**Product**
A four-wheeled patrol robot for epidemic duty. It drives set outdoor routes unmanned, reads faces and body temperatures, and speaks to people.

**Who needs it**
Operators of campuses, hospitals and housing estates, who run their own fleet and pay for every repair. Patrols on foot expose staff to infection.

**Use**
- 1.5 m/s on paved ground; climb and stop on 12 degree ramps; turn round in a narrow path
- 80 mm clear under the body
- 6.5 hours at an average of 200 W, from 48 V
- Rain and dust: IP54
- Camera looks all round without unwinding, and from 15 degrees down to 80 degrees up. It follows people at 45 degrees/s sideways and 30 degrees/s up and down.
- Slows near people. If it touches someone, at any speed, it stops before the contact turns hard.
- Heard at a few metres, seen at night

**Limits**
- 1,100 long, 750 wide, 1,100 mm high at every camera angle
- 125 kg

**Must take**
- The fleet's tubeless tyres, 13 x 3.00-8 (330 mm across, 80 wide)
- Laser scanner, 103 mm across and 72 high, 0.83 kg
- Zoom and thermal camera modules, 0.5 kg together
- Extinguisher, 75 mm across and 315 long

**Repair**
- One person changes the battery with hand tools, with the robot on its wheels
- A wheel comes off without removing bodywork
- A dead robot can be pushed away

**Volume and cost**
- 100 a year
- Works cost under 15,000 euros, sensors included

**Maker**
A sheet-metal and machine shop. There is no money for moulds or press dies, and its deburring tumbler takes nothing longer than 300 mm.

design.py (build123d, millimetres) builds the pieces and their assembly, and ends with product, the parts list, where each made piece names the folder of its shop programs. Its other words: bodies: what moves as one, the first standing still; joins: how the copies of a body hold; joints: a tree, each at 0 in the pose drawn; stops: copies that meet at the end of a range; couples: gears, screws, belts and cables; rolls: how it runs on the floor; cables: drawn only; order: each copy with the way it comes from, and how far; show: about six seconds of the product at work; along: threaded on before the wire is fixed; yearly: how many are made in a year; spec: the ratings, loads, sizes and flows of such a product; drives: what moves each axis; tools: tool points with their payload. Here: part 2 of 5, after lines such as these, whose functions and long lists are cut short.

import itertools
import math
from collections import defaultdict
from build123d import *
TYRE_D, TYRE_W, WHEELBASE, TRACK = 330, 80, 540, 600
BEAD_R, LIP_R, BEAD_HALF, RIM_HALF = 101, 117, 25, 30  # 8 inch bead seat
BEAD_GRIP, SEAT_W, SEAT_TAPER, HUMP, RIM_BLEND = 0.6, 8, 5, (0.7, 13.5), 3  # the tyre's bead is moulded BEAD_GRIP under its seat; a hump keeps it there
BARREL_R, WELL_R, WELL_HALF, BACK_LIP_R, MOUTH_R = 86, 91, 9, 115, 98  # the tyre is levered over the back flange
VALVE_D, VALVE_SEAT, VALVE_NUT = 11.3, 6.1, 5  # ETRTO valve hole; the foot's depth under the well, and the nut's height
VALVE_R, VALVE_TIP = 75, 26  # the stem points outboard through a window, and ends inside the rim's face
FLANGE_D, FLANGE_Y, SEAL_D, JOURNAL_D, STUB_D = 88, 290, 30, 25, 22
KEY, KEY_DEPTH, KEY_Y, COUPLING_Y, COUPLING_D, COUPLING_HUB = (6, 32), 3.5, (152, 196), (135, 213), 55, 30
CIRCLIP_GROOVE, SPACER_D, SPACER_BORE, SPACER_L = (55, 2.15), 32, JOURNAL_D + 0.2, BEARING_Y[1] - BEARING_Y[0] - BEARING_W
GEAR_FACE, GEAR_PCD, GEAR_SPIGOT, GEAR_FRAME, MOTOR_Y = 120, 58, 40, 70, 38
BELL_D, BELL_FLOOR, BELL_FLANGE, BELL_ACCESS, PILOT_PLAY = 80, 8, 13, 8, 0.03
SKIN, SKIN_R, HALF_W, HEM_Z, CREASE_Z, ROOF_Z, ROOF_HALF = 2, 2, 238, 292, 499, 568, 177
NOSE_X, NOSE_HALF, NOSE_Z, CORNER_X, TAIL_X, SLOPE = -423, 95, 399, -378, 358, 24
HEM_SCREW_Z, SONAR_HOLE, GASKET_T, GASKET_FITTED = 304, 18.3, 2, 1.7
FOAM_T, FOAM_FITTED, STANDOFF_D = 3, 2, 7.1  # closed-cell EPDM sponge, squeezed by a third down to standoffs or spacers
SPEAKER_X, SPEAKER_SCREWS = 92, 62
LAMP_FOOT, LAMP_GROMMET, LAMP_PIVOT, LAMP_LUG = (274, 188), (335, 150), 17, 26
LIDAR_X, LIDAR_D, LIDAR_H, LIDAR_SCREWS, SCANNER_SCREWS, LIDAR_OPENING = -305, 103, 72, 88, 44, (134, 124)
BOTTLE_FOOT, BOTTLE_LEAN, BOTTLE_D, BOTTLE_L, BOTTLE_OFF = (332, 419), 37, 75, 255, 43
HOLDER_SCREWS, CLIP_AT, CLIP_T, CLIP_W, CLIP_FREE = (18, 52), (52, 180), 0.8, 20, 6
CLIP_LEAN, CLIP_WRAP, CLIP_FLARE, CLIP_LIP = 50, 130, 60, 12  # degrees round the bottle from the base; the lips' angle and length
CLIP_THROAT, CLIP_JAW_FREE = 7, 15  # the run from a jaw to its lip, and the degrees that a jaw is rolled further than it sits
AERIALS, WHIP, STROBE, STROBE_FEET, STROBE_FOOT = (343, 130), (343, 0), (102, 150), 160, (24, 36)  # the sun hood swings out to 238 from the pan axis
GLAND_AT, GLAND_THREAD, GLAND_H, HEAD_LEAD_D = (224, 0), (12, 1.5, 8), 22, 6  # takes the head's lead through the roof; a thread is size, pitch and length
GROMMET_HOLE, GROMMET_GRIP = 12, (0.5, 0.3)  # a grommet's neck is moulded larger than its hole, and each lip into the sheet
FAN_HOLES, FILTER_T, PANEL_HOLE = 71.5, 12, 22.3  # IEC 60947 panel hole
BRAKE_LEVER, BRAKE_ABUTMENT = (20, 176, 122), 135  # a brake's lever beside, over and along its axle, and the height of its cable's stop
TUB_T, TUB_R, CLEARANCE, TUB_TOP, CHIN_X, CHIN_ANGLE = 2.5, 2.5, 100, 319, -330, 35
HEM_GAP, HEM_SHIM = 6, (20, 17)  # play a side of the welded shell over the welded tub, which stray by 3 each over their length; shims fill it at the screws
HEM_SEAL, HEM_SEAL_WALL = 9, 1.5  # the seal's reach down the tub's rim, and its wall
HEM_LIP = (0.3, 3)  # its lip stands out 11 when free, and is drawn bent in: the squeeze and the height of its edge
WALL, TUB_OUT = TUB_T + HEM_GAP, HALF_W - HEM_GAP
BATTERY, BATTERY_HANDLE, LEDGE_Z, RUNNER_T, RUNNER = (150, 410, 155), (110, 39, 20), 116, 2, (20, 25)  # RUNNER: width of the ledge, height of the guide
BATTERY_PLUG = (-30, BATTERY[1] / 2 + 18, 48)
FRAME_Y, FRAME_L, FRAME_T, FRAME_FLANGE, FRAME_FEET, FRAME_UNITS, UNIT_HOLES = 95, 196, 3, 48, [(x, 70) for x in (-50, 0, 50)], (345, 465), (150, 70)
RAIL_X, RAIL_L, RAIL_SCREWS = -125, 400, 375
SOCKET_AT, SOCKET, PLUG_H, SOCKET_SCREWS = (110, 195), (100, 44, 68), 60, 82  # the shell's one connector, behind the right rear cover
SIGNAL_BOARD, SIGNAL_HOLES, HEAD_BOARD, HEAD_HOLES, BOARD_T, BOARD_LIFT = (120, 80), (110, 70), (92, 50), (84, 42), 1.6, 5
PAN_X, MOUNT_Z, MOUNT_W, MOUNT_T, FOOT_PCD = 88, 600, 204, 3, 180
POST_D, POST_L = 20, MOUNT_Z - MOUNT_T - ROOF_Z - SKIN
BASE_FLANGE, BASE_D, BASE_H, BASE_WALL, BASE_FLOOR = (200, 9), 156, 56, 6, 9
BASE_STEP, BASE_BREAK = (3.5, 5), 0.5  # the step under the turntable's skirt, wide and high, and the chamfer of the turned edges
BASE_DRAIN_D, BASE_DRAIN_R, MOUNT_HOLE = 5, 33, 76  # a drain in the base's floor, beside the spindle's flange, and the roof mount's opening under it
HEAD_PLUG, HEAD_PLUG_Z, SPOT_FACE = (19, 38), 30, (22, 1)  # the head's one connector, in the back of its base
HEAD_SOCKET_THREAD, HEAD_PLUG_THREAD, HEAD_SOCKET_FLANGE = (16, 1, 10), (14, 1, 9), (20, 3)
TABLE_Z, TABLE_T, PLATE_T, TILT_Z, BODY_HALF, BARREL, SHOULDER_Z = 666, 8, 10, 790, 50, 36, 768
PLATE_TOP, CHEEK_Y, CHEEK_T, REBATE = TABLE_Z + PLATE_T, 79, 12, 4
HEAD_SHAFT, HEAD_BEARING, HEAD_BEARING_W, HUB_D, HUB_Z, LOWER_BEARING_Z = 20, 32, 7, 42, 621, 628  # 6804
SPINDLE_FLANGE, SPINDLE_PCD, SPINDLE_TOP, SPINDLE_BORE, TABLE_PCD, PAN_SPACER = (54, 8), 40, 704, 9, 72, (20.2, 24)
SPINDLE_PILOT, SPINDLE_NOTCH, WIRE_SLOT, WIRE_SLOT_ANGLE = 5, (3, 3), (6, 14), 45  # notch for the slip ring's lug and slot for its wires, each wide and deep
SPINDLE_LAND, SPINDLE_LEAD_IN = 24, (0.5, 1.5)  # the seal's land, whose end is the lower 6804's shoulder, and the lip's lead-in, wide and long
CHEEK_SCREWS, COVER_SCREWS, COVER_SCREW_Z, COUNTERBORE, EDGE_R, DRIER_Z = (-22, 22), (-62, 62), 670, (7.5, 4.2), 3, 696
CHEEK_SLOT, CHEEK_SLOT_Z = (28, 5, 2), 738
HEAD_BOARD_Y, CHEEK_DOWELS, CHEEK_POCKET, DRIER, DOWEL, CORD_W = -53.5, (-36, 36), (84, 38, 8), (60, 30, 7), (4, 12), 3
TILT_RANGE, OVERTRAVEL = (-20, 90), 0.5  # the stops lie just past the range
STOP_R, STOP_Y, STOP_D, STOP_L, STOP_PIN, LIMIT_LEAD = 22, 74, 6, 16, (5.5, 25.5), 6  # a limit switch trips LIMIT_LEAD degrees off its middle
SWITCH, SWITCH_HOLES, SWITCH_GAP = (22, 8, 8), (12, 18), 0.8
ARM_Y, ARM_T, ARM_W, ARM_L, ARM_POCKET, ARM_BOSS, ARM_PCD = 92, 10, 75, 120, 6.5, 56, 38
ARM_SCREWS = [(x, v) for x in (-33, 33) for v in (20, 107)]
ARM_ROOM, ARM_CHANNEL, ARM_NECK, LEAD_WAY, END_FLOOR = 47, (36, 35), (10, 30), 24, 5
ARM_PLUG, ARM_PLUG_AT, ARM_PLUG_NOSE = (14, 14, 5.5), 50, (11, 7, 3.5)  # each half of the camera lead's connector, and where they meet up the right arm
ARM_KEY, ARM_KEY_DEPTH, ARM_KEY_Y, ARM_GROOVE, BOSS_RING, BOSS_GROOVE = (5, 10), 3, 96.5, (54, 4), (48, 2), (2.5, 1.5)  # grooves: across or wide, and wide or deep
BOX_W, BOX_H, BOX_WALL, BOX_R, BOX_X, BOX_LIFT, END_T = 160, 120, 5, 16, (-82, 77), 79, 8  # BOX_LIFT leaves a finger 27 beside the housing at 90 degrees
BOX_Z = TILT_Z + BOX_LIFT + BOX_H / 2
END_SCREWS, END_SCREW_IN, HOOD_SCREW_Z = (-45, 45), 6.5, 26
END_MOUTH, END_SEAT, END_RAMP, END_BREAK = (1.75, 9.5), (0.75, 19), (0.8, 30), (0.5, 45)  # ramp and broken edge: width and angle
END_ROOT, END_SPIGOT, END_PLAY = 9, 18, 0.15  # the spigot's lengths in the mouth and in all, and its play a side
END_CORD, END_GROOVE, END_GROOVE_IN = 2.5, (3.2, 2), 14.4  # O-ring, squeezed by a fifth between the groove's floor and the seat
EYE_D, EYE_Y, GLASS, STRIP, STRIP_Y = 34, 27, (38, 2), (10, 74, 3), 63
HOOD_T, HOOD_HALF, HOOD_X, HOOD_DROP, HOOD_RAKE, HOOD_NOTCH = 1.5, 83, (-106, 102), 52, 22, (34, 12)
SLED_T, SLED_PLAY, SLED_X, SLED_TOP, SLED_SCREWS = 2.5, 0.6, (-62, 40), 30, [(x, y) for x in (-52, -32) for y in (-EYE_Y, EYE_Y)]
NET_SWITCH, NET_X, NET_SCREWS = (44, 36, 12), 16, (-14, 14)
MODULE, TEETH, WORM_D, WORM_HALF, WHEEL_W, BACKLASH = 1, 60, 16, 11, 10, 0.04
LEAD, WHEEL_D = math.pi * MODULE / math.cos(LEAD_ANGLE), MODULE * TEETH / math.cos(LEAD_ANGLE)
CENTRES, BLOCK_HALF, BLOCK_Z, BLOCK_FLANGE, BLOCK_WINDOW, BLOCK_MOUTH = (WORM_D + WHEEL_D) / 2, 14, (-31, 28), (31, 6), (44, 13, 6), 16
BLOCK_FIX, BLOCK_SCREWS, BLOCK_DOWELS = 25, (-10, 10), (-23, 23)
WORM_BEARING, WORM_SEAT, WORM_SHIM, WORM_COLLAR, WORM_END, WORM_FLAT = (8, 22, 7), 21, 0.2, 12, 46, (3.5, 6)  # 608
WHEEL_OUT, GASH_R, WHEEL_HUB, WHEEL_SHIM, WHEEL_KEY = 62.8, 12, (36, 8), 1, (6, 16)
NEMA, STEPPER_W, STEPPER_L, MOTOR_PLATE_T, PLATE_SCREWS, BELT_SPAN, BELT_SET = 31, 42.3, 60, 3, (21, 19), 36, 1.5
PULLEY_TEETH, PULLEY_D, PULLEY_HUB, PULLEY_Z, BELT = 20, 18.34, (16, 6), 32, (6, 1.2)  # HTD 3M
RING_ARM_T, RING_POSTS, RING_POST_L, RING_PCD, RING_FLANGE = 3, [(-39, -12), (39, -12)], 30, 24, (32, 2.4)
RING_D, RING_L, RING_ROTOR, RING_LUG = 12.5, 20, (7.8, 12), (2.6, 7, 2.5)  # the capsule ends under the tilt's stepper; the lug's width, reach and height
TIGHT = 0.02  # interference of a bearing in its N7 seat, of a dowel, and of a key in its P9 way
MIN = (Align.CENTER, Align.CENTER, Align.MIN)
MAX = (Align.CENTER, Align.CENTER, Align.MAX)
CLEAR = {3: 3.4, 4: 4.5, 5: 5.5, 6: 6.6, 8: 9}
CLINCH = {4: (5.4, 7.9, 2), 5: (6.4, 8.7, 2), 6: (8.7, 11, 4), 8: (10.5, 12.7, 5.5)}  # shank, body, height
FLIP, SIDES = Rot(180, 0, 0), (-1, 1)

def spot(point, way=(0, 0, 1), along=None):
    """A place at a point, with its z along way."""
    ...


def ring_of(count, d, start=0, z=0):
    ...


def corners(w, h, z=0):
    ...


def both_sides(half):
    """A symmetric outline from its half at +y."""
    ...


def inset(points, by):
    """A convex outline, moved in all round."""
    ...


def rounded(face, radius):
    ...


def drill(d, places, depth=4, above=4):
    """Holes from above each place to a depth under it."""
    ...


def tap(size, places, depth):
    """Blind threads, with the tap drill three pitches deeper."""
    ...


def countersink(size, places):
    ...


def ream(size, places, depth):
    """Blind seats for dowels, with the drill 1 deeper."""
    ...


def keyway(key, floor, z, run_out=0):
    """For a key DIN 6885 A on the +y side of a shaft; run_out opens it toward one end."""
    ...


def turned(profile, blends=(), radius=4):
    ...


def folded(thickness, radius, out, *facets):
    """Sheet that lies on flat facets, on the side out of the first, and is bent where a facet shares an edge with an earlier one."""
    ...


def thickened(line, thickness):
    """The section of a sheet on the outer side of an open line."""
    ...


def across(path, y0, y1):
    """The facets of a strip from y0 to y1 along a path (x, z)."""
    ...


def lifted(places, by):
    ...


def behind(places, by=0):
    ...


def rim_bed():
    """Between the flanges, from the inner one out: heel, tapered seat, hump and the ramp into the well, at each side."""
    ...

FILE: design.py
def make_bottle_clip():
    """Spring jaws, drawn as they sit round the bottle, not as bent and rolled further before fitting; the bottle, along z, is pushed in between their flared lips. The base lies toward -x."""
    r, back = BOTTLE_D / 2 - 0.2, BOTTLE_OFF - CLIP_T
    touch, end = (Vector(-r, 0).rotate(Axis.Z, -angle) for angle in (CLIP_LEAN, CLIP_WRAP))
    heel = touch.Y - (back + touch.X) / math.tan(math.radians(CLIP_LEAN))
    throat = end + Vector(0, CLIP_THROAT).rotate(Axis.Z, -CLIP_WRAP)
    lip = [end, throat, throat + Vector(CLIP_LIP, 0).rotate(Axis.Z, CLIP_FLARE)]
    with BuildPart() as part:
        with BuildLine(mode=Mode.PRIVATE) as inside:
            FilletPolyline((touch.X, -touch.Y), (-back, -heel), (-back, heel), touch, radius=4)
            for s in SIDES:
                CenterArc((0, 0), r, 180 - s * CLIP_LEAN, s * (CLIP_LEAN - CLIP_WRAP))
                FilletPolyline(*[(p.X, s * p.Y) for p in lip], radius=4 + CLIP_T)
        extrude(thickened(inside.wire(), CLIP_T), CLIP_W / 2, both=True)
        drill(CLEAR[5], [spot((-back, 0, 0), (1, 0, 0))])
    return part.part


def make_roof_mount():
    """A tray, upside down."""
    half, z, hem = MOUNT_W / 2 - MOUNT_T, -MOUNT_T, ROOF_Z + SKIN + 0.5 - MOUNT_Z
    skirts = [[tuple(Vector(half, y, h).rotate(Axis.Z, a)) for y, h in ((0.3 - half, z), (half - 0.3, z), (half - 0.3, hem), (0.3 - half, hem))] for a in (0, 90, 180, 270)]
    with BuildPart() as part:
        add(folded(MOUNT_T, MOUNT_T, (0, 0, 1), *across([(-half, z), (half, z)], -half, half), *skirts))
        drill(MOUNT_HOLE, [Pos()])  # room for the heads of the spindle's screws, and a way out for the base's drain
        drill(CLEAR[8], ring_of(4, FOOT_PCD, 45))
    return part.part


def make_mount_post():
    with BuildPart() as part:
        Cylinder(POST_D / 2, POST_L, align=MIN)
        Hole(CLEAR[8] / 2)
    return part.part


# ---------------------------------------------------------------- pan-tilt head
def pan_base_outside():
    """As turned, with its edges broken: from the foot to the flange's rim, and from there to the top."""
    r, rim, flange, c = BASE_D / 2, BASE_FLANGE[0] / 2, BASE_FLANGE[1], BASE_BREAK
    neck, step = r - BASE_STEP[0], BASE_H - BASE_STEP[1]
    return [(rim - c, 0), (rim, c)], [(rim, flange - c), (rim - c, flange), (r + 1.5, flange), (r, flange + 1.5), (r, step - c), (r - c, step), (neck, step), (neck, BASE_H - c), (neck - c, BASE_H)]


def pan_base_profile(stock=0):
    """The cup's half section; stock lies on the faces that are turned."""
    r, inner, rim, flange = BASE_D / 2, BASE_D / 2 - BASE_WALL, BASE_FLANGE[0] / 2, BASE_FLANGE[1] + stock
    as_cast = [(rim + stock * 1.2, -stock), (rim + stock * 0.8, flange), (r + 1.5 + stock, flange), (r + stock * 1.3, flange + 1.5), (r + stock * 0.8, BASE_H + stock)]
    return [(0, -stock), *(as_cast if stock else sum(pan_base_outside(), [])),
            (inner - 1, BASE_H + stock), (inner - 1 - (BASE_H + stock - BASE_FLOOR) / 30, BASE_FLOOR), (38, BASE_FLOOR), (34, BASE_FLOOR + stock), (0, BASE_FLOOR + stock)]


def pan_base_blank(stock=0):
    return turned(pan_base_profile(stock), [(BASE_D / 2 - BASE_WALL - 2.5, BASE_FLOOR)], 6)


HEAD_SOCKET_AT = spot((BASE_D / 2 - SPOT_FACE[1], 0, HEAD_PLUG_Z), (1, 0, 0))
BASE_DRAIN_AT = Pos(-BASE_DRAIN_R, 0, BASE_FLOOR)


def make_pan_base():
    with BuildPart() as part:
        add(pan_base_blank())
        drill(HEAD_SHAFT, [Pos(0, 0, BASE_FLOOR)], SPINDLE_PILOT + 0.5)  # pilot of the spindle
        drill(CLEAR[5], ring_of(4, SPINDLE_PCD), 0, 12)
        drill(BASE_DRAIN_D, [BASE_DRAIN_AT], BASE_FLOOR)  # lets out what passes the turntable's skirt
        drill(CLEAR[8], ring_of(4, FOOT_PCD, 45), 0, BASE_FLANGE[1])
        drill(SPOT_FACE[0], [HEAD_SOCKET_AT], 0)
        drill(HEAD_SOCKET_THREAD[0], [HEAD_SOCKET_AT], HEAD_SOCKET_THREAD[2])  # M16 x 1
    return part.part


SPINDLE_Z = MOUNT_Z + BASE_FLOOR
SPINDLE_FOOT = SPINDLE_Z - SPINDLE_PILOT
RING_NUT_Z = PLATE_TOP + BLOCK_HALF + WHEEL_W / 2
WHEEL_KEY_AT = BLOCK_HALF - WHEEL_HUB[1] / 2  # from the face that carries the worm's block
PAN_SPACER_L = PLATE_TOP - LOWER_BEARING_Z - 2 * HEAD_BEARING_W


def spindle_profile():
    """The outside, from the pilot up."""
    r, land, top = HEAD_SHAFT / 2, SPINDLE_LAND / 2, SPINDLE_Z + SPINDLE_FLANGE[1]
    return [(9.5, SPINDLE_FOOT), (9.98, SPINDLE_FOOT + 0.5), (9.98, SPINDLE_Z), (SPINDLE_FLANGE[0] / 2, SPINDLE_Z), (SPINDLE_FLANGE[0] / 2, top), (land, top),
            (land, LOWER_BEARING_Z - SPINDLE_LEAD_IN[1]), (land - SPINDLE_LEAD_IN[0], LOWER_BEARING_Z), (r, LOWER_BEARING_Z), (r, SPINDLE_TOP - 0.8), (r - 0.8, SPINDLE_TOP)]


def make_spindle():
    """The fixed, hollow pan axle; a notch in its top holds the slip ring's rotor, whose wires leave by a slot in its foot"""
    with BuildPart() as part:
        add(turned([(SPINDLE_BORE / 2, SPINDLE_FOOT), *spindle_profile(), (SPINDLE_BORE / 2, SPINDLE_TOP)]))
        drill(5, ring_of(4, SPINDLE_PCD, z=SPINDLE_Z), 0, SPINDLE_FLANGE[1])  # M5
        with Locations(Pos(0, 0, SPINDLE_FOOT) * Rot(0, 0, WIRE_SLOT_ANGLE)):
            Box(SPINDLE_FLANGE[0], *WIRE_SLOT, align=(Align.MIN, Align.CENTER, Align.MIN), mode=Mode.SUBTRACT)
        with Locations((0, 0, SPINDLE_TOP)):
            Box(SPINDLE_NOTCH[0], HEAD_SHAFT, SPINDLE_NOTCH[1], align=(Align.CENTER, Align.MIN, Align.MAX), mode=Mode.SUBTRACT)
        add(keyway(WHEEL_KEY, HEAD_SHAFT / 2 - KEY_DEPTH, PLATE_TOP + WHEEL_KEY_AT), mode=Mode.SUBTRACT)
    return part.part


def make_pan_spacer():
    """Takes the locknut's force from one inner ring to the other; faced to the length between the turntable's shoulders"""
    with BuildPart() as part:
        Cylinder(PAN_SPACER[1] / 2, PAN_SPACER_L, align=MIN)
        Hole(PAN_SPACER[0] / 2)
    return part.part


def turntable_profile():
    """Under side, upper side, and the bore from the top down."""
    r, hub, seat, under = BASE_D / 2, HUB_D / 2, (HEAD_BEARING - TIGHT) / 2, TABLE_Z - TABLE_T
    lower = [(hub - 0.5, HUB_Z), (hub, HUB_Z + 0.5), (hub, under), (r - 2.5, under), (r - 2.5, under - 5), (r, under - 5)]
    upper = [(r, TABLE_Z - 2), (r - 2, TABLE_Z), (hub - 0.02, TABLE_Z), (hub - 0.02, PLATE_TOP - 0.5), (hub - 0.5, PLATE_TOP)]
    bore = [(seat + 0.4, PLATE_TOP), (seat, PLATE_TOP - 0.4), (seat, PLATE_TOP - HEAD_BEARING_W), (14, PLATE_TOP - HEAD_BEARING_W),
            (14, LOWER_BEARING_Z + HEAD_BEARING_W), (seat, LOWER_BEARING_Z + HEAD_BEARING_W), (seat, HUB_Z + 0.4), (seat + 0.4, HUB_Z)]
    return lower, upper, bore


PAN_DRIVE = spot((0, CENTRES, PLATE_TOP + BLOCK_HALF), (1, 0, 0), (0, 1, 0))
TILT_DRIVE = spot((0, BLOCK_HALF - CHEEK_Y, TILT_Z - CENTRES), (1, 0, 0), (0, 0, -1))
HOME_SWITCH = Rot(0, 0, 180) * Pos(WHEEL_HUB[0] / 2 + 4 + SWITCH_GAP, 0)  # looks at the head of a screw in the fixed wheel's hub


def block_holes(along, side=1):
    """Under the flange of a worm's block, about the wheel's axis."""
    return [Pos(x, side * (CENTRES + BLOCK_FIX)) for x in along]


def switch_holes(*switches):
    return [switch * Pos(x, 0) for switch in switches for x in SWITCH_HOLES]


def floor_ends(along):
    return [spot((x, s * CHEEK_Y, PLATE_T / 2), (0, s, 0)) for x in along for s in SIDES]


def floor_sides():
    return [spot((s * BODY_HALF, y, COVER_SCREW_Z - TABLE_Z), (s, 0, 0)) for y in COVER_SCREWS for s in SIDES]


def make_turntable():
    """Lid of the base with its rain skirt; the hub holds two 6804 bearings and a seal"""
    with BuildPart() as part:
        add(turned(sum(turntable_profile(), [])))
        drill(CLEAR[5], ring_of(4, TABLE_PCD, 45, TABLE_Z), TABLE_T)
    return part.part


FLOOR_M3 = [*(Pos(0, HEAD_BOARD_Y) * p for p in corners(*HEAD_HOLES)), *(Pos(*at) for at in RING_POSTS), *switch_holes(HOME_SWITCH)]


def make_head_floor():
    """Dowels locate the cheeks and the pan worm's block on it"""
    with BuildPart() as part:
        Box(2 * BODY_HALF, 2 * CHEEK_Y, PLATE_T, align=MIN)
        with Locations(*[(s * BODY_HALF, 0, PLATE_T) for s in SIDES]):
            Box(2 * FOAM_FITTED, 2 * CHEEK_Y, CORD_W, align=MAX, mode=Mode.SUBTRACT)  # steps for the cover's seal
        Hole(HUB_D / 2)
        drill(5, ring_of(4, TABLE_PCD, 45), 0, PLATE_T)  # M5
        drill(4, block_holes(BLOCK_SCREWS), 0, PLATE_T)  # M4
        drill(DOWEL[0] - TIGHT, block_holes(BLOCK_DOWELS), 0, PLATE_T)
        drill(3, FLOOR_M3, 0, PLATE_T)  # M3
        tap(4, floor_ends(CHEEK_SCREWS), 9.5)
        ream(DOWEL[0] - TIGHT, floor_ends(CHEEK_DOWELS), DOWEL[1] / 2)
        tap(3, floor_sides(), 7)
    return part.part


def housing_line(grow=0):
    """The inside of the pan housing's cover, along x and z, about the tilt axis."""
    foot, knee, step = TABLE_Z - TILT_Z, SHOULDER_Z - TILT_Z, BODY_HALF - BARREL
    with BuildLine(mode=Mode.PRIVATE) as line:
        for s in SIDES:
            FilletPolyline((s * BODY_HALF, foot), (s * BODY_HALF, knee), (s * BARREL, knee + step), (s * BARREL, 0), radius=7)
        ThreePointArc((-BARREL, 0), (0, BARREL), (BARREL, 0))
    return max((line.wire().offset_2d(abs(grow), side=side, closed=False) for side in (Side.LEFT, Side.RIGHT)), key=lambda w: grow * w.length) if grow else line.wire()


def cheek_outline(grow):
    line = housing_line(grow)
    return Face(Wire([*line.edges(), Edge.make_line(line @ 1, line @ 0)]))


# Two pins in the tilt shaft swing evenly about the plumb line: the stop pin over the axis, between two dowels in the idle cheek, and the flag pin under it, past two limit switches
SWING = (TILT_RANGE[1] - TILT_RANGE[0]) / 2
STOP_DOWELS = [Rot(0, 0, s * (SWING + OVERTRAVEL + math.degrees(math.asin(STOP_D / STOP_R))) + 90) * Pos(STOP_R, 0) * FLIP for s in SIDES]
LIMIT_SWITCHES = [Rot(0, 0, s * (SWING + LIMIT_LEAD) - 90) * Pos(STOP_PIN[1] + SWITCH_GAP, 0) * FLIP for s in SIDES]
STOP_PIN_AT, FLAG_PIN_AT = (Rot(0, 0, SWING - TILT_RANGE[1]) * spot((0, 0, STOP_Y), (0, s, 0)) for s in SIDES)


def on_cheek(along, z, depth):
    return [Pos(x, z - TILT_Z, depth) for x in along]


CHEEK_FEET, DRIER_SCREWS = on_cheek(CHEEK_SCREWS, TABLE_Z + PLATE_T / 2, CHEEK_T), on_cheek(CHEEK_SCREWS, DRIER_Z, CHEEK_T)
CHEEK_SEATS = behind(on_cheek(CHEEK_DOWELS, TABLE_Z + PLATE_T / 2, 0))


def make_cheek(drive):
    """Side of the pan housing; z points out from its inner face. The drive side carries the tilt worm, the other the stops and limit switches."""
    with BuildPart() as part:
        extrude(cheek_outline(-FOAM_FITTED), REBATE, dir=(0, 0, 1))
        extrude(Pos(0, 0, REBATE) * cheek_outline(SKIN), CHEEK_T - REBATE, dir=(0, 0, 1))
        rim = faces().sort_by(Axis.Z)[-1].outer_wire().edges()
        fillet(rim - rim.sort_by(Axis.Y)[:1], EDGE_R)
        with BuildSketch(Plane.XY.offset(CHEEK_T)):
            with Locations((0, CHEEK_SLOT_Z - TILT_Z)):
                SlotOverall(*CHEEK_SLOT[:2])
        extrude(amount=-CHEEK_SLOT[2], mode=Mode.SUBTRACT)
        with BuildSketch():  # room for the drier
            with Locations((0, DRIER_Z - TILT_Z)):
                RectangleRounded(*CHEEK_POCKET[:2], 4.5)
        extrude(amount=CHEEK_POCKET[2], mode=Mode.SUBTRACT)
        Cylinder((HEAD_BEARING - TIGHT) / 2, HEAD_BEARING_W, align=MIN, mode=Mode.SUBTRACT)  # 6804
        Cone(HEAD_BEARING / 2 + 0.4, HEAD_BEARING / 2 - 0.1, 0.5, align=MIN, mode=Mode.SUBTRACT)
        Hole(14)  # seal 20 x 28 x 4
        drill(CLEAR[4], CHEEK_FEET + DRIER_SCREWS, CHEEK_T)
        drill(COUNTERBORE[0], CHEEK_FEET, COUNTERBORE[1])
        ream(DOWEL[0] + TIGHT, CHEEK_SEATS, DOWEL[1] / 2 + 0.5)
        if drive:
            tap(4, behind(block_holes(BLOCK_SCREWS, -1)), 7.5)
            ream(DOWEL[0] - TIGHT, behind(block_holes(BLOCK_DOWELS, -1)), DOWEL[1] / 2)
        else:
            ream(STOP_D - TIGHT, STOP_DOWELS, STOP_L / 2)
            tap(3, switch_holes(*LIMIT_SWITCHES), 6)
    return part.part


def make_housing_cover():
    """Wraps the seals in the rebates of the two cheeks; z runs along the tilt axis."""
    with BuildPart() as part:
        extrude(thickened(housing_line(), SKIN), CHEEK_Y + REBATE - 0.3, both=True)
        drill(CLEAR[3], [spot((s * BODY_HALF, COVER_SCREW_Z - TILT_Z, y), (s, 0, 0)) for y in COVER_SCREWS for s in SIDES])
    return part.part


TILT_END, TILT_COLLAR, TILT_PORT = ARM_Y + ARM_T - 0.5, (BLOCK_HALF + WHEEL_W / 2 - CHEEK_Y, CHEEK_Y - 0.15), 50  # 0.15 of end float
TILT_BODY, PIN_HUB_D, PIN_HUB_Y = 23, 32, (STOP_Y - STOP_D, TILT_COLLAR[1] - 0.5)  # a hub seats the stop and flag pins; it stands back from the bearing's outer ring
TILT_BORE, TILT_KEYS = 10, [(WHEEL_KEY, KEY_DEPTH, WHEEL_KEY_AT - CHEEK_Y, 0), *((ARM_KEY, ARM_KEY_DEPTH, s * ARM_KEY_Y, s * ARM_KEY[0]) for s in SIDES)]  # key, depth, place, run-out


def tilt_shaft_profile():
    r, body, hub = HEAD_SHAFT / 2, TILT_BODY / 2, PIN_HUB_D / 2
    return [(r - 0.6, -TILT_END), (r, 1.5 - TILT_END), (r, TILT_COLLAR[0]), (body, TILT_COLLAR[0]), (body, PIN_HUB_Y[0]), (hub, PIN_HUB_Y[0]),
            (hub, PIN_HUB_Y[1]), (body, PIN_HUB_Y[1]), (body, TILT_COLLAR[1]), (r, TILT_COLLAR[1]), (r, TILT_END - 1.5), (r - 0.6, TILT_END)]


def make_tilt_shaft():
    """The camera's lead enters by a slot and leaves by a notch at the right end; the keyways face +y"""
    with BuildPart() as part:
        add(turned([(0, -TILT_END), *tilt_shaft_profile(), (TILT_BORE / 2, TILT_END), (TILT_BORE / 2, TILT_PORT - 14), (0, TILT_PORT - 17)]))
        for key, depth, z, run_out in TILT_KEYS:
            add(keyway(key, HEAD_SHAFT / 2 - depth, z, run_out), mode=Mode.SUBTRACT)
        drill(STOP_D - TIGHT, [STOP_PIN_AT, FLAG_PIN_AT], 0, HEAD_SHAFT)
        with BuildSketch(Plane(origin=(0, 0, TILT_PORT), x_dir=(0, 0, 1), z_dir=(0, 1, 0))):
            SlotOverall(22, 8)
        extrude(amount=12, mode=Mode.SUBTRACT)
        with BuildSketch(Plane(origin=(0, 0, TILT_END), x_dir=(0, 0, 1), z_dir=(0, -1, 0))):
            SlotOverall(14, 6)
        extrude(amount=12, mode=Mode.SUBTRACT)
    return part.part


def arm_outline(width=ARM_W):
    with BuildSketch(mode=Mode.PRIVATE) as outline:
        with Locations((0, ARM_L / 2)):
            SlotCenterToCenter(ARM_L, width, rotation=90)
    return outline.sketch


def arm_band(width):
    """Along the groove under the arm's cover."""
    return arm_outline(ARM_GROOVE[0] + width) - arm_outline(ARM_GROOVE[0] - width)


ARM_SET, ARM_KEY_TOP = spot((0, -ARM_W / 2, ARM_KEY_Y - ARM_Y), (0, -1, 0)), HEAD_SHAFT / 2 - ARM_KEY_DEPTH + ARM_KEY[0]


def make_arm():
    """z points out from the inner face."""
    boss, top = ARM_Y - BOX_W / 2, Pos(0, ARM_L)
    with BuildPart() as part:
        extrude(arm_outline(), ARM_T)
        with Locations(top):
            Cylinder(ARM_BOSS / 2, boss, align=MAX)
        with BuildSketch(Plane.XY.offset(ARM_T)):
            with Locations((0, (ARM_L + ARM_CHANNEL[1]) / 2)):
                SlotCenterToCenter(ARM_L - ARM_CHANNEL[1], ARM_CHANNEL[0], rotation=90)
            with Locations(top):
                Circle(ARM_ROOM / 2)
            Rectangle(*ARM_NECK, align=(Align.CENTER, Align.MIN))
        extrude(amount=-ARM_POCKET, mode=Mode.SUBTRACT)
        extrude(Pos(0, 0, ARM_T) * arm_band(ARM_GROOVE[1]), -FOAM_FITTED, mode=Mode.SUBTRACT)
        with BuildSketch(Plane.XY.offset(-boss)):
            with Locations(top):
                Circle((sum(BOSS_RING) + BOSS_GROOVE[0]) / 2)
                Circle((sum(BOSS_RING) - BOSS_GROOVE[0]) / 2, mode=Mode.SUBTRACT)
        extrude(amount=BOSS_GROOVE[1], mode=Mode.SUBTRACT)
        Hole(HEAD_SHAFT / 2 + 0.01)
        Box(ARM_KEY[0] + TIGHT, ARM_KEY_TOP + 0.3, ARM_T, align=(Align.CENTER, Align.MAX, Align.MIN), mode=Mode.SUBTRACT)
        with Locations(top):
            Hole(LEAD_WAY / 2)
        drill(CLEAR[4], [top * p for p in ring_of(4, ARM_PCD, 45)], boss)
        drill(3, [Pos(x, v) for x, v in ARM_SCREWS], 0, ARM_T)  # M3
        drill(4, [ARM_SET], ARM_W / 2)  # M4, on the key
        drill(CLEAR[4], [ARM_SET], 15)
    return part.part


def make_arm_gasket():
    with BuildPart() as part:
        extrude(arm_band(CORD_W), FOAM_T)
    return part.part


def make_arm_cover():
    with BuildPart() as part:
        extrude(arm_outline(), SKIN)
        drill(CLEAR[3], [Pos(x, v) for x, v in ARM_SCREWS])
    return part.part


# The camera box is drawn about its own middle line, which crosses the pan axis.
ARM_TOP = TILT_Z + ARM_L - BOX_Z
BORE_W, BORE_H, BORE_R = BOX_W - 2 * BOX_WALL, BOX_H - 2 * BOX_WALL, BOX_R - BOX_WALL
END_POCKET, SPIGOT_ROOT, SPIGOT_NOSE, GROOVE_FLOOR = (BORE_W - 10, BORE_H - 14, 9), END_MOUTH[0] - END_PLAY, END_SEAT[0] - END_PLAY, END_SEAT[0] - END_GROOVE[1]  # out from the raw bore
SLED_HALF = BORE_W / 2 - SLED_PLAY
SLED_HOLES = SLED_SCREWS + [(NET_X + x, EYE_Y) for x in NET_SCREWS]
END_X = (BOX_X[0] + END_SCREW_IN, BOX_X[1] - END_SCREW_IN)
TUBE_ENDS = [spot((x, 0, 0), (s, 0, 0), (0, s, 0)) for s, x in zip(SIDES, BOX_X)]
HOOD_SCREWS = [spot((x, s * BOX_W / 2, HOOD_SCREW_Z), (0, s, 0), (-s, 0, 0)) for x in END_X for s in SIDES]
SPIGOT_SCREWS = [spot((x, s * (BORE_H / 2 + SPIGOT_ROOT), -END_SCREW_IN), (0, s, 0)) for x in END_SCREWS for s in SIDES]
SPIGOT_SIDE_SCREWS = [spot((s * (BORE_W / 2 + SPIGOT_ROOT), HOOD_SCREW_Z, -END_SCREW_IN), (s, 0, 0)) for s in SIDES]


def arm_bolts(s, y):
    return [spot((0, s * y, ARM_TOP), (0, s, 0), (1, 0, 0)) * p for p in ring_of(4, ARM_PCD, 45)]


def end_screws(s):
    return [spot((x, y, s * BOX_H / 2), (0, 0, s)) for x in END_X for y in END_SCREWS]


def bore_outline(grow=0):
    return rounded(Face.make_rect(BORE_W + 2 * grow, BORE_H + 2 * grow), BORE_R + grow)


def make_camera_tube():
    with BuildPart() as part:
        with BuildSketch(Plane.YZ.offset(BOX_X[0])):
            RectangleRounded(BOX_W, BOX_H, BOX_R)
            RectangleRounded(BORE_W, BORE_H, BORE_R, mode=Mode.SUBTRACT)
        extrude(amount=BOX_X[1] - BOX_X[0])
        for end in TUBE_ENDS:
            for (cut, depth), (wide, angle), start in ((END_MOUTH, END_BREAK, 0), (END_SEAT, END_RAMP, END_MOUTH[1])):
                extrude(end * bore_outline(cut), -depth, mode=Mode.SUBTRACT)
                extrude(end * Pos(0, 0, -start) * FLIP * bore_outline(cut + wide), wide / math.tan(math.radians(angle)), taper=angle, mode=Mode.SUBTRACT)
        drill(CLEAR[4], arm_bolts(-1, BOX_W / 2) + arm_bolts(1, BOX_W / 2) + end_screws(1) + end_screws(-1) + HOOD_SCREWS, BOX_WALL)
        countersink(4, end_screws(-1))
        drill(LEAD_WAY, [spot((0, BOX_W / 2, ARM_TOP), (0, 1, 0))], BOX_WALL)  # the camera's lead
    return part.part

def make_camera_end(front):
    """z points out from the tube's end."""
    with BuildPart() as part:
        with BuildSketch():
            RectangleRounded(BOX_W, BOX_H, BOX_R)
        extrude(amount=END_T)
        fillet(faces().sort_by(Axis.Z)[-1].edges(), EDGE_R)
        extrude(bore_outline(SPIGOT_ROOT), -END_ROOT)
        extrude(bore_outline(SPIGOT_NOSE), -END_SPIGOT)
        extrude(Pos(0, 0, -END_GROOVE_IN) * (bore_outline(SPIGOT_ROOT) - bore_outline(GROOVE_FLOOR)), END_GROOVE[0] / 2, both=True, mode=Mode.SUBTRACT)
        with BuildSketch(Plane.XY.offset(END_T - END_FLOOR)):
            RectangleRounded(*END_POCKET)
        extrude(amount=-END_T - END_SPIGOT, mode=Mode.SUBTRACT)
        drill(4, SPIGOT_SCREWS + SPIGOT_SIDE_SCREWS, 9, 0)  # M4
        if front:
            eyes = [Pos(s * EYE_Y, 0, END_T) for s in SIDES]
            drill(EYE_D, eyes, END_T)
            drill(GLASS[0] + 0.2, lifted(eyes, GLASS[1] - END_FLOOR), GLASS[1], 0)
            with BuildSketch(Plane.XY.offset(END_T)):
                with Locations(*[(s * STRIP_Y, 0) for s in SIDES]):
                    SlotOverall(STRIP[1] + 0.2, STRIP[0] + 0.2, rotation=90)
            extrude(amount=-STRIP[2], mode=Mode.SUBTRACT)
            drill(5, [Pos(s * STRIP_Y, 0, END_T) for s in SIDES], END_T)
    return part.part


def make_camera_sled():
    """Hangs the two cameras and their switch in the tube and takes the arms' screws; x runs across the box"""
    half, low = SLED_HALF, ARM_TOP - 24
    with BuildPart() as part:
        add(folded(SLED_T, SLED_T, (1, 0, 0), *across([(-half, low), (-half, SLED_TOP + SLED_T), (half, SLED_TOP + SLED_T), (half, low)], -SLED_X[1], -SLED_X[0])))
        for s in SIDES:
            side = spot((s * half, 0, ARM_TOP), (s, 0, 0), (0, 1, 0))
            drill(CLINCH[4][0], [side * p for p in ring_of(4, ARM_PCD, 45)])
            drill(LEAD_WAY, [side])
        drill(CLEAR[3], [Pos(y, -x, SLED_TOP) for x, y in SLED_HOLES])
    return part.part


def make_sun_hood():
    (x0, x1), top, (notch, deep) = HOOD_X, BOX_H / 2, HOOD_NOTCH
    hem = top - HOOD_DROP
    side = [(x0, top), (x1, top), (x1, hem), (notch, hem), (notch, hem + deep), (-notch, hem + deep), (-notch, hem), (x0 + HOOD_RAKE, hem), (x0, top - 16)]
    with BuildPart() as part:
        add(folded(HOOD_T, 8, (0, 0, 1), *across([(x0, top), (x1, top)], -HOOD_HALF, HOOD_HALF), *([(x, s * HOOD_HALF, z) for x, z in side] for s in SIDES)))
        drill(CLEAR[4], end_screws(1))
        drill(CLEAR[4], lifted(HOOD_SCREWS, HOOD_HALF - BOX_W / 2))
    return part.part


# Worm drive: z runs along the worm toward its belt, the wheel lies toward -x, the block is screwed down at -y and the stepper lies over it.
WORM_BORE, WORM_FLOOR = WORM_BEARING[1] + TIGHT, -BLOCK_Z[1] - WORM_SHIM
PULLEY_SET = PULLEY_Z + PULLEY_HUB[1] / 2


def on_flange(along):
    return [spot((BLOCK_FIX, BLOCK_FLANGE[1] - BLOCK_HALF, z), (0, 1, 0)) for z in along]


def make_worm_block():
    """One H7 bore carries a 608 bearing at each end of the worm; the wheel reaches in by a window"""
    (back, front), (long, wide, deep) = BLOCK_Z, BLOCK_WINDOW
    with BuildPart() as part:
        with BuildSketch(Plane.XY.offset(back)):
            Rectangle(2 * BLOCK_HALF, 2 * BLOCK_HALF)
            with Locations((0, -BLOCK_HALF)):
                Rectangle(*BLOCK_FLANGE, align=Align.MIN)
        extrude(amount=front - back)
        Hole(BLOCK_MOUTH / 2)
        drill(WORM_BORE, [Pos(0, 0, front)], front - WORM_FLOOR)
        with Locations((0, 0, front)):
            Cone(WORM_BORE / 2 - 0.1, WORM_BORE / 2 + 0.4, 0.5, align=MAX, mode=Mode.SUBTRACT)
        with BuildSketch(Plane.YZ.offset(-BLOCK_HALF)):
            RectangleRounded(wide, long, 3.5)
        extrude(amount=deep, mode=Mode.SUBTRACT)
        tap(3, corners(*PLATE_SCREWS, front), 6)
        drill(CLEAR[4], on_flange(BLOCK_SCREWS), BLOCK_FLANGE[1])
        drill(DOWEL[0] + TIGHT, on_flange(BLOCK_DOWELS), BLOCK_FLANGE[1])
    return part.part


def make_motor_plate():
    """Shuts the worm's bearings in; the stepper slides in it to tension the belt"""
    with BuildPart() as part:
        with BuildSketch():
            with Locations((0, 0.5 - BLOCK_HALF)):
                RectangleRounded(STEPPER_W, BLOCK_HALF + BELT_SPAN + STEPPER_W / 2 - 0.5, 4, align=(Align.CENTER, Align.MIN))
            Circle(BLOCK_MOUTH / 2, mode=Mode.SUBTRACT)
            with Locations((0, BELT_SPAN)):
                SlotCenterToCenter(BELT_SET, 22.3, rotation=90, mode=Mode.SUBTRACT)  # NEMA 17
                with GridLocations(NEMA, NEMA, 2, 2):
                    SlotCenterToCenter(BELT_SET, CLEAR[3], rotation=90, mode=Mode.SUBTRACT)
        extrude(amount=MOTOR_PLATE_T)
        drill(CLEAR[3], corners(*PLATE_SCREWS))
    return part.part


WORM_TIP, WORM_ROOT = WORM_D / 2 + MODULE, WORM_D / 2 - 1.25 * MODULE
WORM_GAP = LEAD / 2 + BACKLASH  # width of the groove at the pitch line


def worm_half(end, stock=0):
    """The blank from one end to the thread; stock lies on the journal, for grinding."""
    r, s, seat = WORM_BEARING[0] / 2 + stock, math.copysign(1, end), WORM_SEAT + stock
    return [(r - 0.5, end), (r, end - s * 0.5), (r, s * seat), (WORM_COLLAR / 2, s * seat), (WORM_COLLAR / 2, s * WORM_HALF), (WORM_TIP - 1, s * WORM_HALF), (WORM_TIP, s * (WORM_HALF - 1))]


def make_worm():
    """Single start, right hand, 20 degree flanks; case-hardened, and run in synthetic worm gear grease"""
    slope, start = math.tan(math.radians(20)), -4 * LEAD
    section = [(r, 0, start + s * (WORM_GAP / 2 + (r - WORM_D / 2) * slope)) for r, s in ((WORM_ROOT, -1), (WORM_TIP + 0.2, -1), (WORM_TIP + 0.2, 1), (WORM_ROOT, 1))]
    turn = Solid.sweep(Face(Wire.make_polygon(section)), Edge.make_helix(LEAD, LEAD, WORM_D / 2, center=(0, 0, start)), is_frenet=True)
    with BuildPart() as part:
        add(turned([(0, WORM_END), *worm_half(WORM_END), *worm_half(-BLOCK_Z[1])[::-1], (0, -BLOCK_Z[1])], [(WORM_COLLAR / 2, s * WORM_HALF) for s in SIDES], 0.5))
        with Locations((WORM_FLAT[0], 0, PULLEY_SET)):
            Box(2, 8, WORM_FLAT[1], align=(Align.MIN, Align.CENTER, Align.CENTER), mode=Mode.SUBTRACT)  # flat for the pulley's set screw
        for k in range(8):
            add(Pos(0, 0, k * LEAD) * turn, mode=Mode.SUBTRACT)
    return part.part


def make_slip_ring_arm():
    """A bridge over the spindle, on two posts"""
    with BuildPart() as part:
        with BuildSketch():
            Circle(RING_FLANGE[0] / 2)
            with Locations((0, RING_POSTS[1][1])):
                SlotCenterToCenter(2 * RING_POSTS[1][0], 12)
            Circle(RING_LUG[1] + 0.75, mode=Mode.SUBTRACT)
        extrude(amount=RING_ARM_T)
        drill(CLEAR[3], [Pos(*at) for at in RING_POSTS])
        drill(3, ring_of(3, RING_PCD, 30))  # M3
    return part.part


def make_board(size, holes):
    with BuildPart() as part:
        with BuildSketch():
            RectangleRounded(*size, 3)
        extrude(amount=BOARD_T)
        drill(3.2, corners(*holes))
    return part.part


# ---------------------------------------------------------------- bought parts
def hexagon(across_flats, z0, z1):
    return Solid.extrude(Face(Wire.make_polygon([Vector(across_flats / math.sqrt(3), 0, z0).rotate(Axis.Z, 60 * k) for k in range(6)])), (0, 0, z1 - z0))


def make_screw(kind, size, length):
    r, tip = size / 2, [(0, -length), (size / 2 - 0.4, -length), (size / 2, 0.4 - length)]
    button, cap = {3: 2.85, 4: 3.8, 5: 4.75, 6: 5.25, 8: 7}[size], {3: 2.75, 4: 3.5, 5: 4.25, 6: 5, 8: 6.5}[size]
    head, key = {"ISO7380": ([(r, 0), (button, 0), (button, 0.08 * size), (0.9 * button, 0.24 * size), (0.7 * button, 0.42 * size), (0.45 * button, 0.55 * size)], 0.62),
                 "ISO4762": ([(r, 0), (cap, 0), (cap, 0.9 * size), (0.9 * cap, size)], 0.78),
                 "ISO10642": ([(r, -0.62 * size), (1.12 * size, 0)], 0.62), "ISO4026": ([(r, 0)], 0.5)}[kind]
    with BuildPart() as part:
        add(turned([*tip, *head, (0, head[-1][1])]))
        add(hexagon(key * size, head[-1][1] - 0.35 * size, head[-1][1]), mode=Mode.SUBTRACT)
    return part.part


def make_turned(*profile):
    with BuildPart() as part:
        add(turned(profile))
    return part.part


def make_ring(bore, outside, width):
    return make_turned((bore / 2, 0), (outside / 2, 0), (outside / 2, width), (bore / 2, width))


def make_clinch_nut(size):
    shank, body, high = CLINCH[size]
    return make_turned((size / 2, -0.9), (shank / 2, -0.9), (shank / 2, 0), (body / 2, 0), (body / 2, high), (size / 2, high))


def make_nut(size, flats, high, collar=0):
    with BuildPart() as part:
        add(hexagon(flats, 0, high))
        Cylinder(0.46 * flats, high + collar, align=MIN)
        Hole(size / 2)
    return part.part


def make_locknut(size, outside, high, face):
    with BuildPart() as part:
        add(turned([(size / 2, 0), (face / 2, 0), (face / 2, 0.5), (outside / 2, 2), (outside / 2, high), (size / 2, high)]))
        with PolarLocations(outside / 2, 4):
            Box(4, 4.5, 2 * high, mode=Mode.SUBTRACT)
    return part.part


def make_seal(bore, outside, width):
    """A lip seal, its open side at z = 0."""
    r, big = bore / 2, outside / 2
    return make_turned((r, 0.8), (r + 1.2, 0.8), (r + 1.6, width - 1.2), (big - 1.2, width - 1.2), (big - 1.2, 0), (big, 0), (big, width), (r + 0.4, width), (r, 1.8))


def make_grommet(hole, sheet, bore):
    """As moulded: it grips sheet, hole and lead."""
    neck, low = GROMMET_GRIP
    r, way, high = hole / 2 + neck, (bore - neck) / 2, sheet - low
    return make_turned((way, -1.5), (r + 1, -1.5), (r + 1, low), (r, low), (r, high), (r + 3, high), (r + 1.5, sheet + 3), (way, sheet + 3))


def make_gland():
    size, _, long = GLAND_THREAD
    with BuildPart() as part:
        add(make_panel_unit(size, long, (7.4, 0), (7.4, GLAND_H - 4), (5, GLAND_H)))
        add([hexagon(15, 0, 4), hexagon(15, 8, 15)])
        Hole(HEAD_LEAD_D / 2)
    return part.part


def make_tyre_valve():
    """Angled by 90 degrees; the stem has the 8V1 thread"""
    with BuildPart() as part:
        add(make_turned((0, VALVE_NUT), (4, VALVE_NUT), (4, -VALVE_SEAT), (8, -VALVE_SEAT), (8, -VALVE_SEAT - 2), (5, -VALVE_SEAT - 3), (5, VALVE_R - WELL_R - 5), (0, VALVE_R - WELL_R - 5)))
        with Locations(spot((0, 0, VALVE_R - WELL_R), (1, 0, 0))):
            Cylinder(7.7 / 2, VALVE_TIP, align=MIN)
    return part.part


def make_valve_seal():
    """A stepped washer, squeezed in the drilled hole and against the barrel"""
    r = VALVE_D / 2 + 0.25
    return make_turned((4, -VALVE_SEAT), (8, -VALVE_SEAT), (8, 2 - VALVE_SEAT), (r, 2 - VALVE_SEAT), (r, -1), (4, -1))


def make_valve_nut():
    with BuildPart() as part:
        Cylinder(7.5, 1.5, align=MIN)
        add(hexagon(12, 0, VALVE_NUT))
        Hole(4)
    return part.part


def make_o_ring(bore, cord):
    with BuildPart() as part:
        Torus((bore + cord) / 2, cord / 2)
    return part.part


def make_window():
    return make_turned((0, 0), (GLASS[0] / 2, 0), (GLASS[0] / 2, GLASS[1]), (0, GLASS[1]))


def make_circlip():
    with BuildPart() as part:
        Cylinder(CIRCLIP_GROOVE[0] / 2, 2, align=MIN)
        with Locations((-0.8, 0)):
            Hole(23.5)
        with Locations((26, 0)):
            Box(12, 10, 6, mode=Mode.SUBTRACT)
    return part.part


def make_key(width, length):
    with BuildPart() as part:
        with BuildSketch():
            SlotOverall(length, width)
        extrude(amount=width)
    return part.part


def make_tyre():
    r, half, toe = TYRE_D / 2, TYRE_W / 2, rim_bed()[1][0]
    with BuildPart() as part:
        with BuildSketch(Plane.XZ):
            with BuildLine():
                for s in SIDES:
                    Polyline((LIP_R + 3, s * 18), (toe - BEAD_GRIP, s * (BEAD_HALF - SEAT_W)), (BEAD_R - BEAD_GRIP, s * (BEAD_HALF - 2)), (BEAD_R + 2, s * BEAD_HALF), (LIP_R + 0.5, s * BEAD_HALF), (LIP_R + 1, s * 31))
                    ThreePointArc((LIP_R + 1, s * 31), (138, s * half), (r - 6, s * 31))
                    ThreePointArc((LIP_R + 3, s * 18), (138, s * (half - 5)), (r - 11, s * 26))
                ThreePointArc((r - 6, -31), (r, 0), (r - 6, 31))
                ThreePointArc((r - 11, -26), (r - 8, 0), (r - 11, 26))
            make_face()
            with Locations((r, -8), (r, 8), (r - 2, -21), (r - 2, 21)):
                Rectangle(6, 3, mode=Mode.SUBTRACT)
        revolve(axis=Axis.Z)
        with Locations(*[p * Rot(s * 20, 0, 0) for s in SIDES for p in ring_of(48, 2 * r - 5, s * 2, s * 31)]):
            Box(8, 3, 15, mode=Mode.SUBTRACT)  # shoulder tread
    return part.part


def make_gearmotor():
    """Right-angle planetary gearbox, with motor, brake and encoder standing on it"""
    with BuildPart() as part:
        with Locations((0, 0, GEAR_FACE)):
            Cylinder(GEAR_FRAME / 2, GEAR_FACE - MOTOR_Y, align=MAX)
            Cylinder((GEAR_SPIGOT - PILOT_PLAY) / 2, 5, align=MIN)
        with Locations((0, 0, MOTOR_Y)):
            Box(GEAR_FRAME, GEAR_FRAME, GEAR_FRAME)
        level = GEAR_FRAME / 2
        for length, side, corner in ((16, 62, 4), (8, 60, 6), (88, 58, 10), (38, 60, 8), (24, 54, 16)):  # adapter, flange, stator, brake, encoder
            with BuildSketch(Plane(origin=(0, level, MOTOR_Y), z_dir=(0, 1, 0))):
                RectangleRounded(side, side, corner)
            extrude(amount=length)
            level += length
        with Locations((0, 165, MOTOR_Y + 30), (0, 197, MOTOR_Y + 27)):
            Cylinder(8, 14, align=MIN)  # sockets for power and brake, and for the encoder
        beside, over, out = BRAKE_LEVER
        with Locations((beside, over, MOTOR_Y + 25)):
            Cylinder(4, out - MOTOR_Y - 19, align=MIN)  # the brake's release lever
        with Locations((beside, BRAKE_ABUTMENT, MOTOR_Y + 25)):
            Box(12, 6, out - MOTOR_Y - 19, align=(Align.CENTER, Align.MIN, Align.MIN))  # stop of its Bowden cable's sheath
        drill(25.1, [Pos(0, 0, GEAR_FACE + 5)], 32, 0)
        drill(6, ring_of(4, GEAR_PCD, 45, GEAR_FACE), 12, 0)
    return part.part


def make_gear_output():
    with BuildPart() as part:
        add(turned([(0, GEAR_FACE - 26.9), (12.5, GEAR_FACE - 26.9), (12.5, COUPLING_Y[0] - 1), (STUB_D / 2, COUPLING_Y[0] - 1), (STUB_D / 2, GEAR_FACE + 49.5), (STUB_D / 2 - 0.5, GEAR_FACE + 50), (0, GEAR_FACE + 50)]))
        with BuildSketch(Plane(origin=(0, 0, KEY_Y[0]), x_dir=(0, 0, 1), z_dir=(0, 1, 0))):
            SlotOverall(KEY[1], KEY[0])
        extrude(amount=STUB_D / 2 + 2.5)
    return part.part


def make_jaw_coupling():
    y0, y1 = COUPLING_Y
    with BuildPart() as part:
        add(turned([(STUB_D / 2, y0), (COUPLING_D / 2, y0), (COUPLING_D / 2, y0 + COUPLING_HUB), (COUPLING_D / 2 - 1.5, y0 + COUPLING_HUB),
                    (COUPLING_D / 2 - 1.5, y1 - COUPLING_HUB), (COUPLING_D / 2, y1 - COUPLING_HUB), (COUPLING_D / 2, y1), (STUB_D / 2, y1)]))
        with Locations((0, 0, y0)):
            Box(KEY[0] + 0.04, STUB_D / 2 + 2.8, y1 - y0, align=(Align.CENTER, Align.MIN, Align.MIN), mode=Mode.SUBTRACT)
        drill(5, [spot((0, COUPLING_D / 2, y), (0, 1, 0)) for y in KEY_Y], (COUPLING_D - STUB_D) / 2)
    return part.part


def make_battery():
    """Handle and plug are at the door's end, +y."""
    (wide, out, high), end = BATTERY_HANDLE, BATTERY[1] / 2
    with BuildPart() as part:
        Box(*BATTERY)
        fillet(edges().filter_by(Axis.Y), 8)
        with BuildSketch(Plane.XY.offset(-high / 2)):
            with Locations((0, end)):
                RectangleRounded(wide, 2 * out, 5)
                RectangleRounded(wide - 20, 2 * out - 24, 5, mode=Mode.SUBTRACT)
        extrude(amount=high)
        with Locations(BATTERY_PLUG):
            Box(40, 36, 28)
    return part.part


def make_hem_seal():
    """A channel that grips the tub's rim all round; the shell's hem slides down its sloping lip and bends it in"""
    plan, (into, edge), wall = both_sides([(NOSE_X, NOSE_HALF), (CORNER_X, HALF_W), (TAIL_X, HALF_W)]), HEM_LIP, HEM_SEAL_WALL
    foot, level = TUB_TOP - HEM_SEAL, lambda by, z: Pos(0, 0, z) * inset(plan, by)
    with BuildPart() as part:
        loft([level(-into, foot), level(-into, foot + edge), level(HEM_GAP - wall, TUB_TOP + wall)], ruled=True)
        loft([level(wall - into, foot), level(wall - into, foot + edge), level(HEM_GAP - wall, TUB_TOP - wall)], ruled=True, mode=Mode.SUBTRACT)
        extrude(level(HEM_GAP - wall, foot), HEM_SEAL + wall, dir=(0, 0, 1))
        extrude(level(WALL + wall, foot), HEM_SEAL + wall, dir=(0, 0, 1), mode=Mode.SUBTRACT)
        extrude(level(HEM_GAP + 0.2, foot) - level(WALL - 0.2, foot), HEM_SEAL, dir=(0, 0, 1), mode=Mode.SUBTRACT)
    return part.part


def make_hem_shim():
    """Forked, to be pushed up round its screw; y is up"""
    wide, high = HEM_SHIM
    with BuildPart() as part:
        with BuildSketch():
            with Locations((0, HEM_Z - HEM_SCREW_Z)):
                RectangleRounded(wide, high, 2, align=(Align.CENTER, Align.MIN))
            with Locations((0, high / 2)):
                SlotCenterToCenter(high, CLEAR[5], rotation=90, mode=Mode.SUBTRACT)
        extrude(amount=HEM_GAP)
    return part.part


def make_wall_unit(high, deep, fins):
    """A driver, computer or router: 176 long, screwed on from behind, with a socket strip at each end."""
    with BuildPart() as part:
        Box(176, high, deep, align=MIN)
        with Locations((0, 0, deep / 2)):
            Box(196, high - 20, 14)
        if fins:
            with Locations((0, 0, deep)):
                with GridLocations(160 / fins, 0, fins, 1):
                    Box(80 / fins, high, 16, mode=Mode.SUBTRACT)
        drill(4, corners(*UNIT_HOLES), 0, 8)
    return part.part


def make_rail():
    """EN 60715, 35 x 7.5."""
    with BuildPart() as part:
        with BuildSketch(Plane.XZ):
            Polygon((-13.5, 0), (13.5, 0), (13.5, 6.5), (17.5, 6.5), (17.5, 7.5), (12.5, 7.5), (12.5, 1), (-12.5, 1), (-12.5, 7.5), (-17.5, 7.5), (-17.5, 6.5), (-13.5, 6.5), align=None)
        extrude(amount=RAIL_L / 2, both=True)
        drill(CLEAR[5], [Pos(0, s * RAIL_SCREWS / 2) for s in SIDES])
    return part.part


def make_rail_unit(width, high):
    with BuildPart() as part:
        with BuildSketch(Plane.XZ):
            half = [(7.5, 17.5), (6.5, 17.5), (6.5, 16.9), (3, 17.6), (3, 44), (high - 20, 44), (high - 20, 22), (high, 22)]
            Polygon(*[(x, z) for z, x in both_sides(half)], align=None)
        extrude(amount=width / 2, both=True)
    return part.part


def make_box_unit(size, screws, thread):
    """A small unit with tapped holes in its base."""
    with BuildPart() as part:
        Box(*size, align=MIN)
        fillet(edges().filter_by(Axis.Z), 4)
        drill(thread, screws, 0, min(3 * thread, size[2]))
    return part.part


def make_shell_socket():
    with BuildPart() as part:
        add(make_box_unit(SOCKET, SOCKET_HOLES, 4))
        with Locations((0, 0, SOCKET[2] - 8)):
            Box(30, SOCKET[1] + 3, 3, align=MIN)  # catches
    return part.part


def make_shell_plug():
    with BuildPart() as part:
        Box(*SOCKET[:2], PLUG_H, align=MIN)
        fillet(edges().filter_by(Axis.Z), 4)
        with BuildSketch(Plane.YZ):
            for s in SIDES:
                Polygon(*[(s * (SOCKET[1] / 2 + y), z) for y, z in ((0, 12), (0, 8), (1.6, 8), (1.6, -8), (1, -8), (1.6, -11), (3, -11), (3, 12))[::s]], align=None)  # latches
        extrude(amount=12, both=True)
    return part.part


def make_head_socket():
    (size, _, long), (nose_size, _, nose_l), (d, thick) = HEAD_SOCKET_THREAD, HEAD_PLUG_THREAD, HEAD_SOCKET_FLANGE
    with BuildPart() as part:
        add(make_panel_unit(size, long, (nose_size / 2, 0), (nose_size / 2, thick + nose_l)))
        add(hexagon(d - 2, 0, thick))
    return part.part


def make_head_plug():
    """Its coupling ring turns, the plug does not; they are drawn as one"""
    r, long, (size, _, deep), start = HEAD_PLUG[0] / 2, HEAD_PLUG[1], HEAD_PLUG_THREAD, HEAD_SOCKET_FLANGE[1]
    return make_turned((0, start + deep), (size / 2, start + deep), (size / 2, start + 1), (r, start + 1), (r, 16), (r - 1.5, 16), (r - 1.5, long - 8), (r - 5, long), (0, long))


def make_arm_connector(s):
    """The socket (-1) or the plug (1); they meet at y = 0"""
    with BuildPart() as part:
        Box(*ARM_PLUG, align=(Align.CENTER, Align.MIN if s > 0 else Align.MAX, Align.MIN))
        with Locations((0, 0, ARM_PLUG[2] / 2)):
            Box(*ARM_PLUG_NOSE, align=(Align.CENTER, Align.MAX, Align.CENTER), mode=Mode.ADD if s > 0 else Mode.SUBTRACT)
    return part.part


def make_fan():
    with BuildPart() as part:
        Box(80, 80, 25, align=MIN)
        fillet(edges().filter_by(Axis.Z), 4)
        Hole(38)
        Cylinder(16, 25, align=MIN)
        with Locations(*[Rot(0, 0, k * 360 / 7) * Pos(27, 0, 12.5) * Rot(40, 0, 0) for k in range(7)]):
            Box(24, 16, 1.5)
        drill(CLEAR[4], corners(FAN_HOLES, FAN_HOLES), 0, 25)
    return part.part


def make_speaker():
    with BuildPart() as part:
        add(turned([(0, 10), (26, 0), (35, 0), (35, 5), (28, 5), (20, 18), (20, 28), (0, 28)]))
        drill(3, ring_of(4, SPEAKER_SCREWS, 45), 0, 5)
    return part.part


def make_panel_unit(thread, length, *head):
    """A sensor, switch or socket with a threaded barrel behind the panel's face."""
    return make_turned((0, -length), (thread / 2, -length), (thread / 2, 0), *head, (0, head[-1][1]))


def make_aerial():
    with BuildPart() as part:
        add(turned([(0, -14), (8, -14), (8, 0), (11, 0), (11, 14), (8, 18), (0, 18)]))
        with Locations((0, 0, 22)):
            Sphere(9)
        add(Pos(0, 0, 22) * Rot(9, 0, 0) * turned([(0, 0), (7.5, 0), (7, 180), (5.5, 190), (4.5, 345), (0, 348)]))
    return part.part


def make_lidar():
    """Hangs by its base."""
    r = LIDAR_D / 2
    with BuildPart() as part:
        add(turned([(0, 0), (r, 0), (r, -14), (r - 1, -15), (r - 1, -55), (r, -56), (r, 2 - LIDAR_H), (r - 2, -LIDAR_H), (0, -LIDAR_H)]))
        drill(5, [Pos(0, s * LIDAR_SCREWS / 2) for s in SIDES], 9, 0)
    return part.part


def make_scanner():
    with BuildPart() as part:
        add(turned([(0, 0), (33, 0), (33, 19), (31, 21), (24, 21), (23, 42), (20, 45), (0, 45)]))
        drill(4, [Pos(s * SCANNER_SCREWS / 2, 0) for s in SIDES], 0, 8)
    return part.part


LAMP_FACE = spot((-26, 0, 39), (-1, 0, 0), (0, -1, 0))  # from the lamp's pivot


def make_lamp_body():
    with BuildPart() as part:
        with BuildSketch(Plane(LAMP_FACE)):
            RectangleRounded(82, 76, 9)
        extrude(amount=-14)
        with BuildSketch(Plane(LAMP_FACE).offset(-14)):
            RectangleRounded(74, 56, 8)
        extrude(amount=-32)
        with Locations(*[LAMP_FACE * Pos(x, 0, -46) for x in range(-30, 31, 10)]):
            Box(5, 70, 24, mode=Mode.SUBTRACT)  # fins
        with BuildSketch(Plane.XZ):
            with Locations((0, 6)):
                SlotCenterToCenter(12, 16, rotation=90)
        extrude(amount=LAMP_LUG / 2, both=True)
        with BuildSketch(Plane(LAMP_FACE)):
            RectangleRounded(68, 64, 5)
        extrude(amount=-5, mode=Mode.SUBTRACT)
        drill(5, [spot((0, s * LAMP_LUG / 2, 0), (0, s, 0)) for s in SIDES], 10, 0)
    return part.part


def make_lamp_lens():
    with BuildPart() as part:
        with BuildSketch():
            RectangleRounded(68, 64, 5)
        extrude(amount=-5)
        with GridLocations(21, 20, 3, 3):
            Cone(3, 9.5, 4, align=MAX, mode=Mode.SUBTRACT)
    return part.part


def make_strobe_body():
    """Its lens looks toward -y."""
    with BuildPart() as part:
        with BuildSketch(Plane.YZ):
            with Locations((0, 27)):
                RectangleRounded(32, 32, 7)
        extrude(amount=85, both=True)
        with Locations(*[(s * STROBE_FEET / 2, 0) for s in SIDES]):
            Box(*STROBE_FOOT, 45, align=MIN)
        fillet(edges().group_by(Axis.Z)[-1].filter_by(Axis.X), 7)
        with Locations(*[spot((s * (STROBE_FEET + STROBE_FOOT[0]) / 2, y, 27), (s, 0, 0)) for s in SIDES for y in (-9, 9)]):
            Cone(3.8, 2.5, 2, align=MIN)  # heads of the end caps' screws
        with Locations((0, 0, 5)):
            Cylinder(5, 7, align=MIN)  # neck of its lead
        with Locations((0, -16, 27)):
            Box(132, 8, 20, mode=Mode.SUBTRACT)
        drill(5, [Pos(s * STROBE_FEET / 2, 0) for s in SIDES], 0, 12)
    return part.part


def make_strobe_lens():
    with BuildPart() as part:
        with Locations((0, -15, 27)):
            Box(132, 6, 20)
        fillet(edges().filter_by(Axis.X).group_by(Axis.Y)[0], 3)
    return part.part
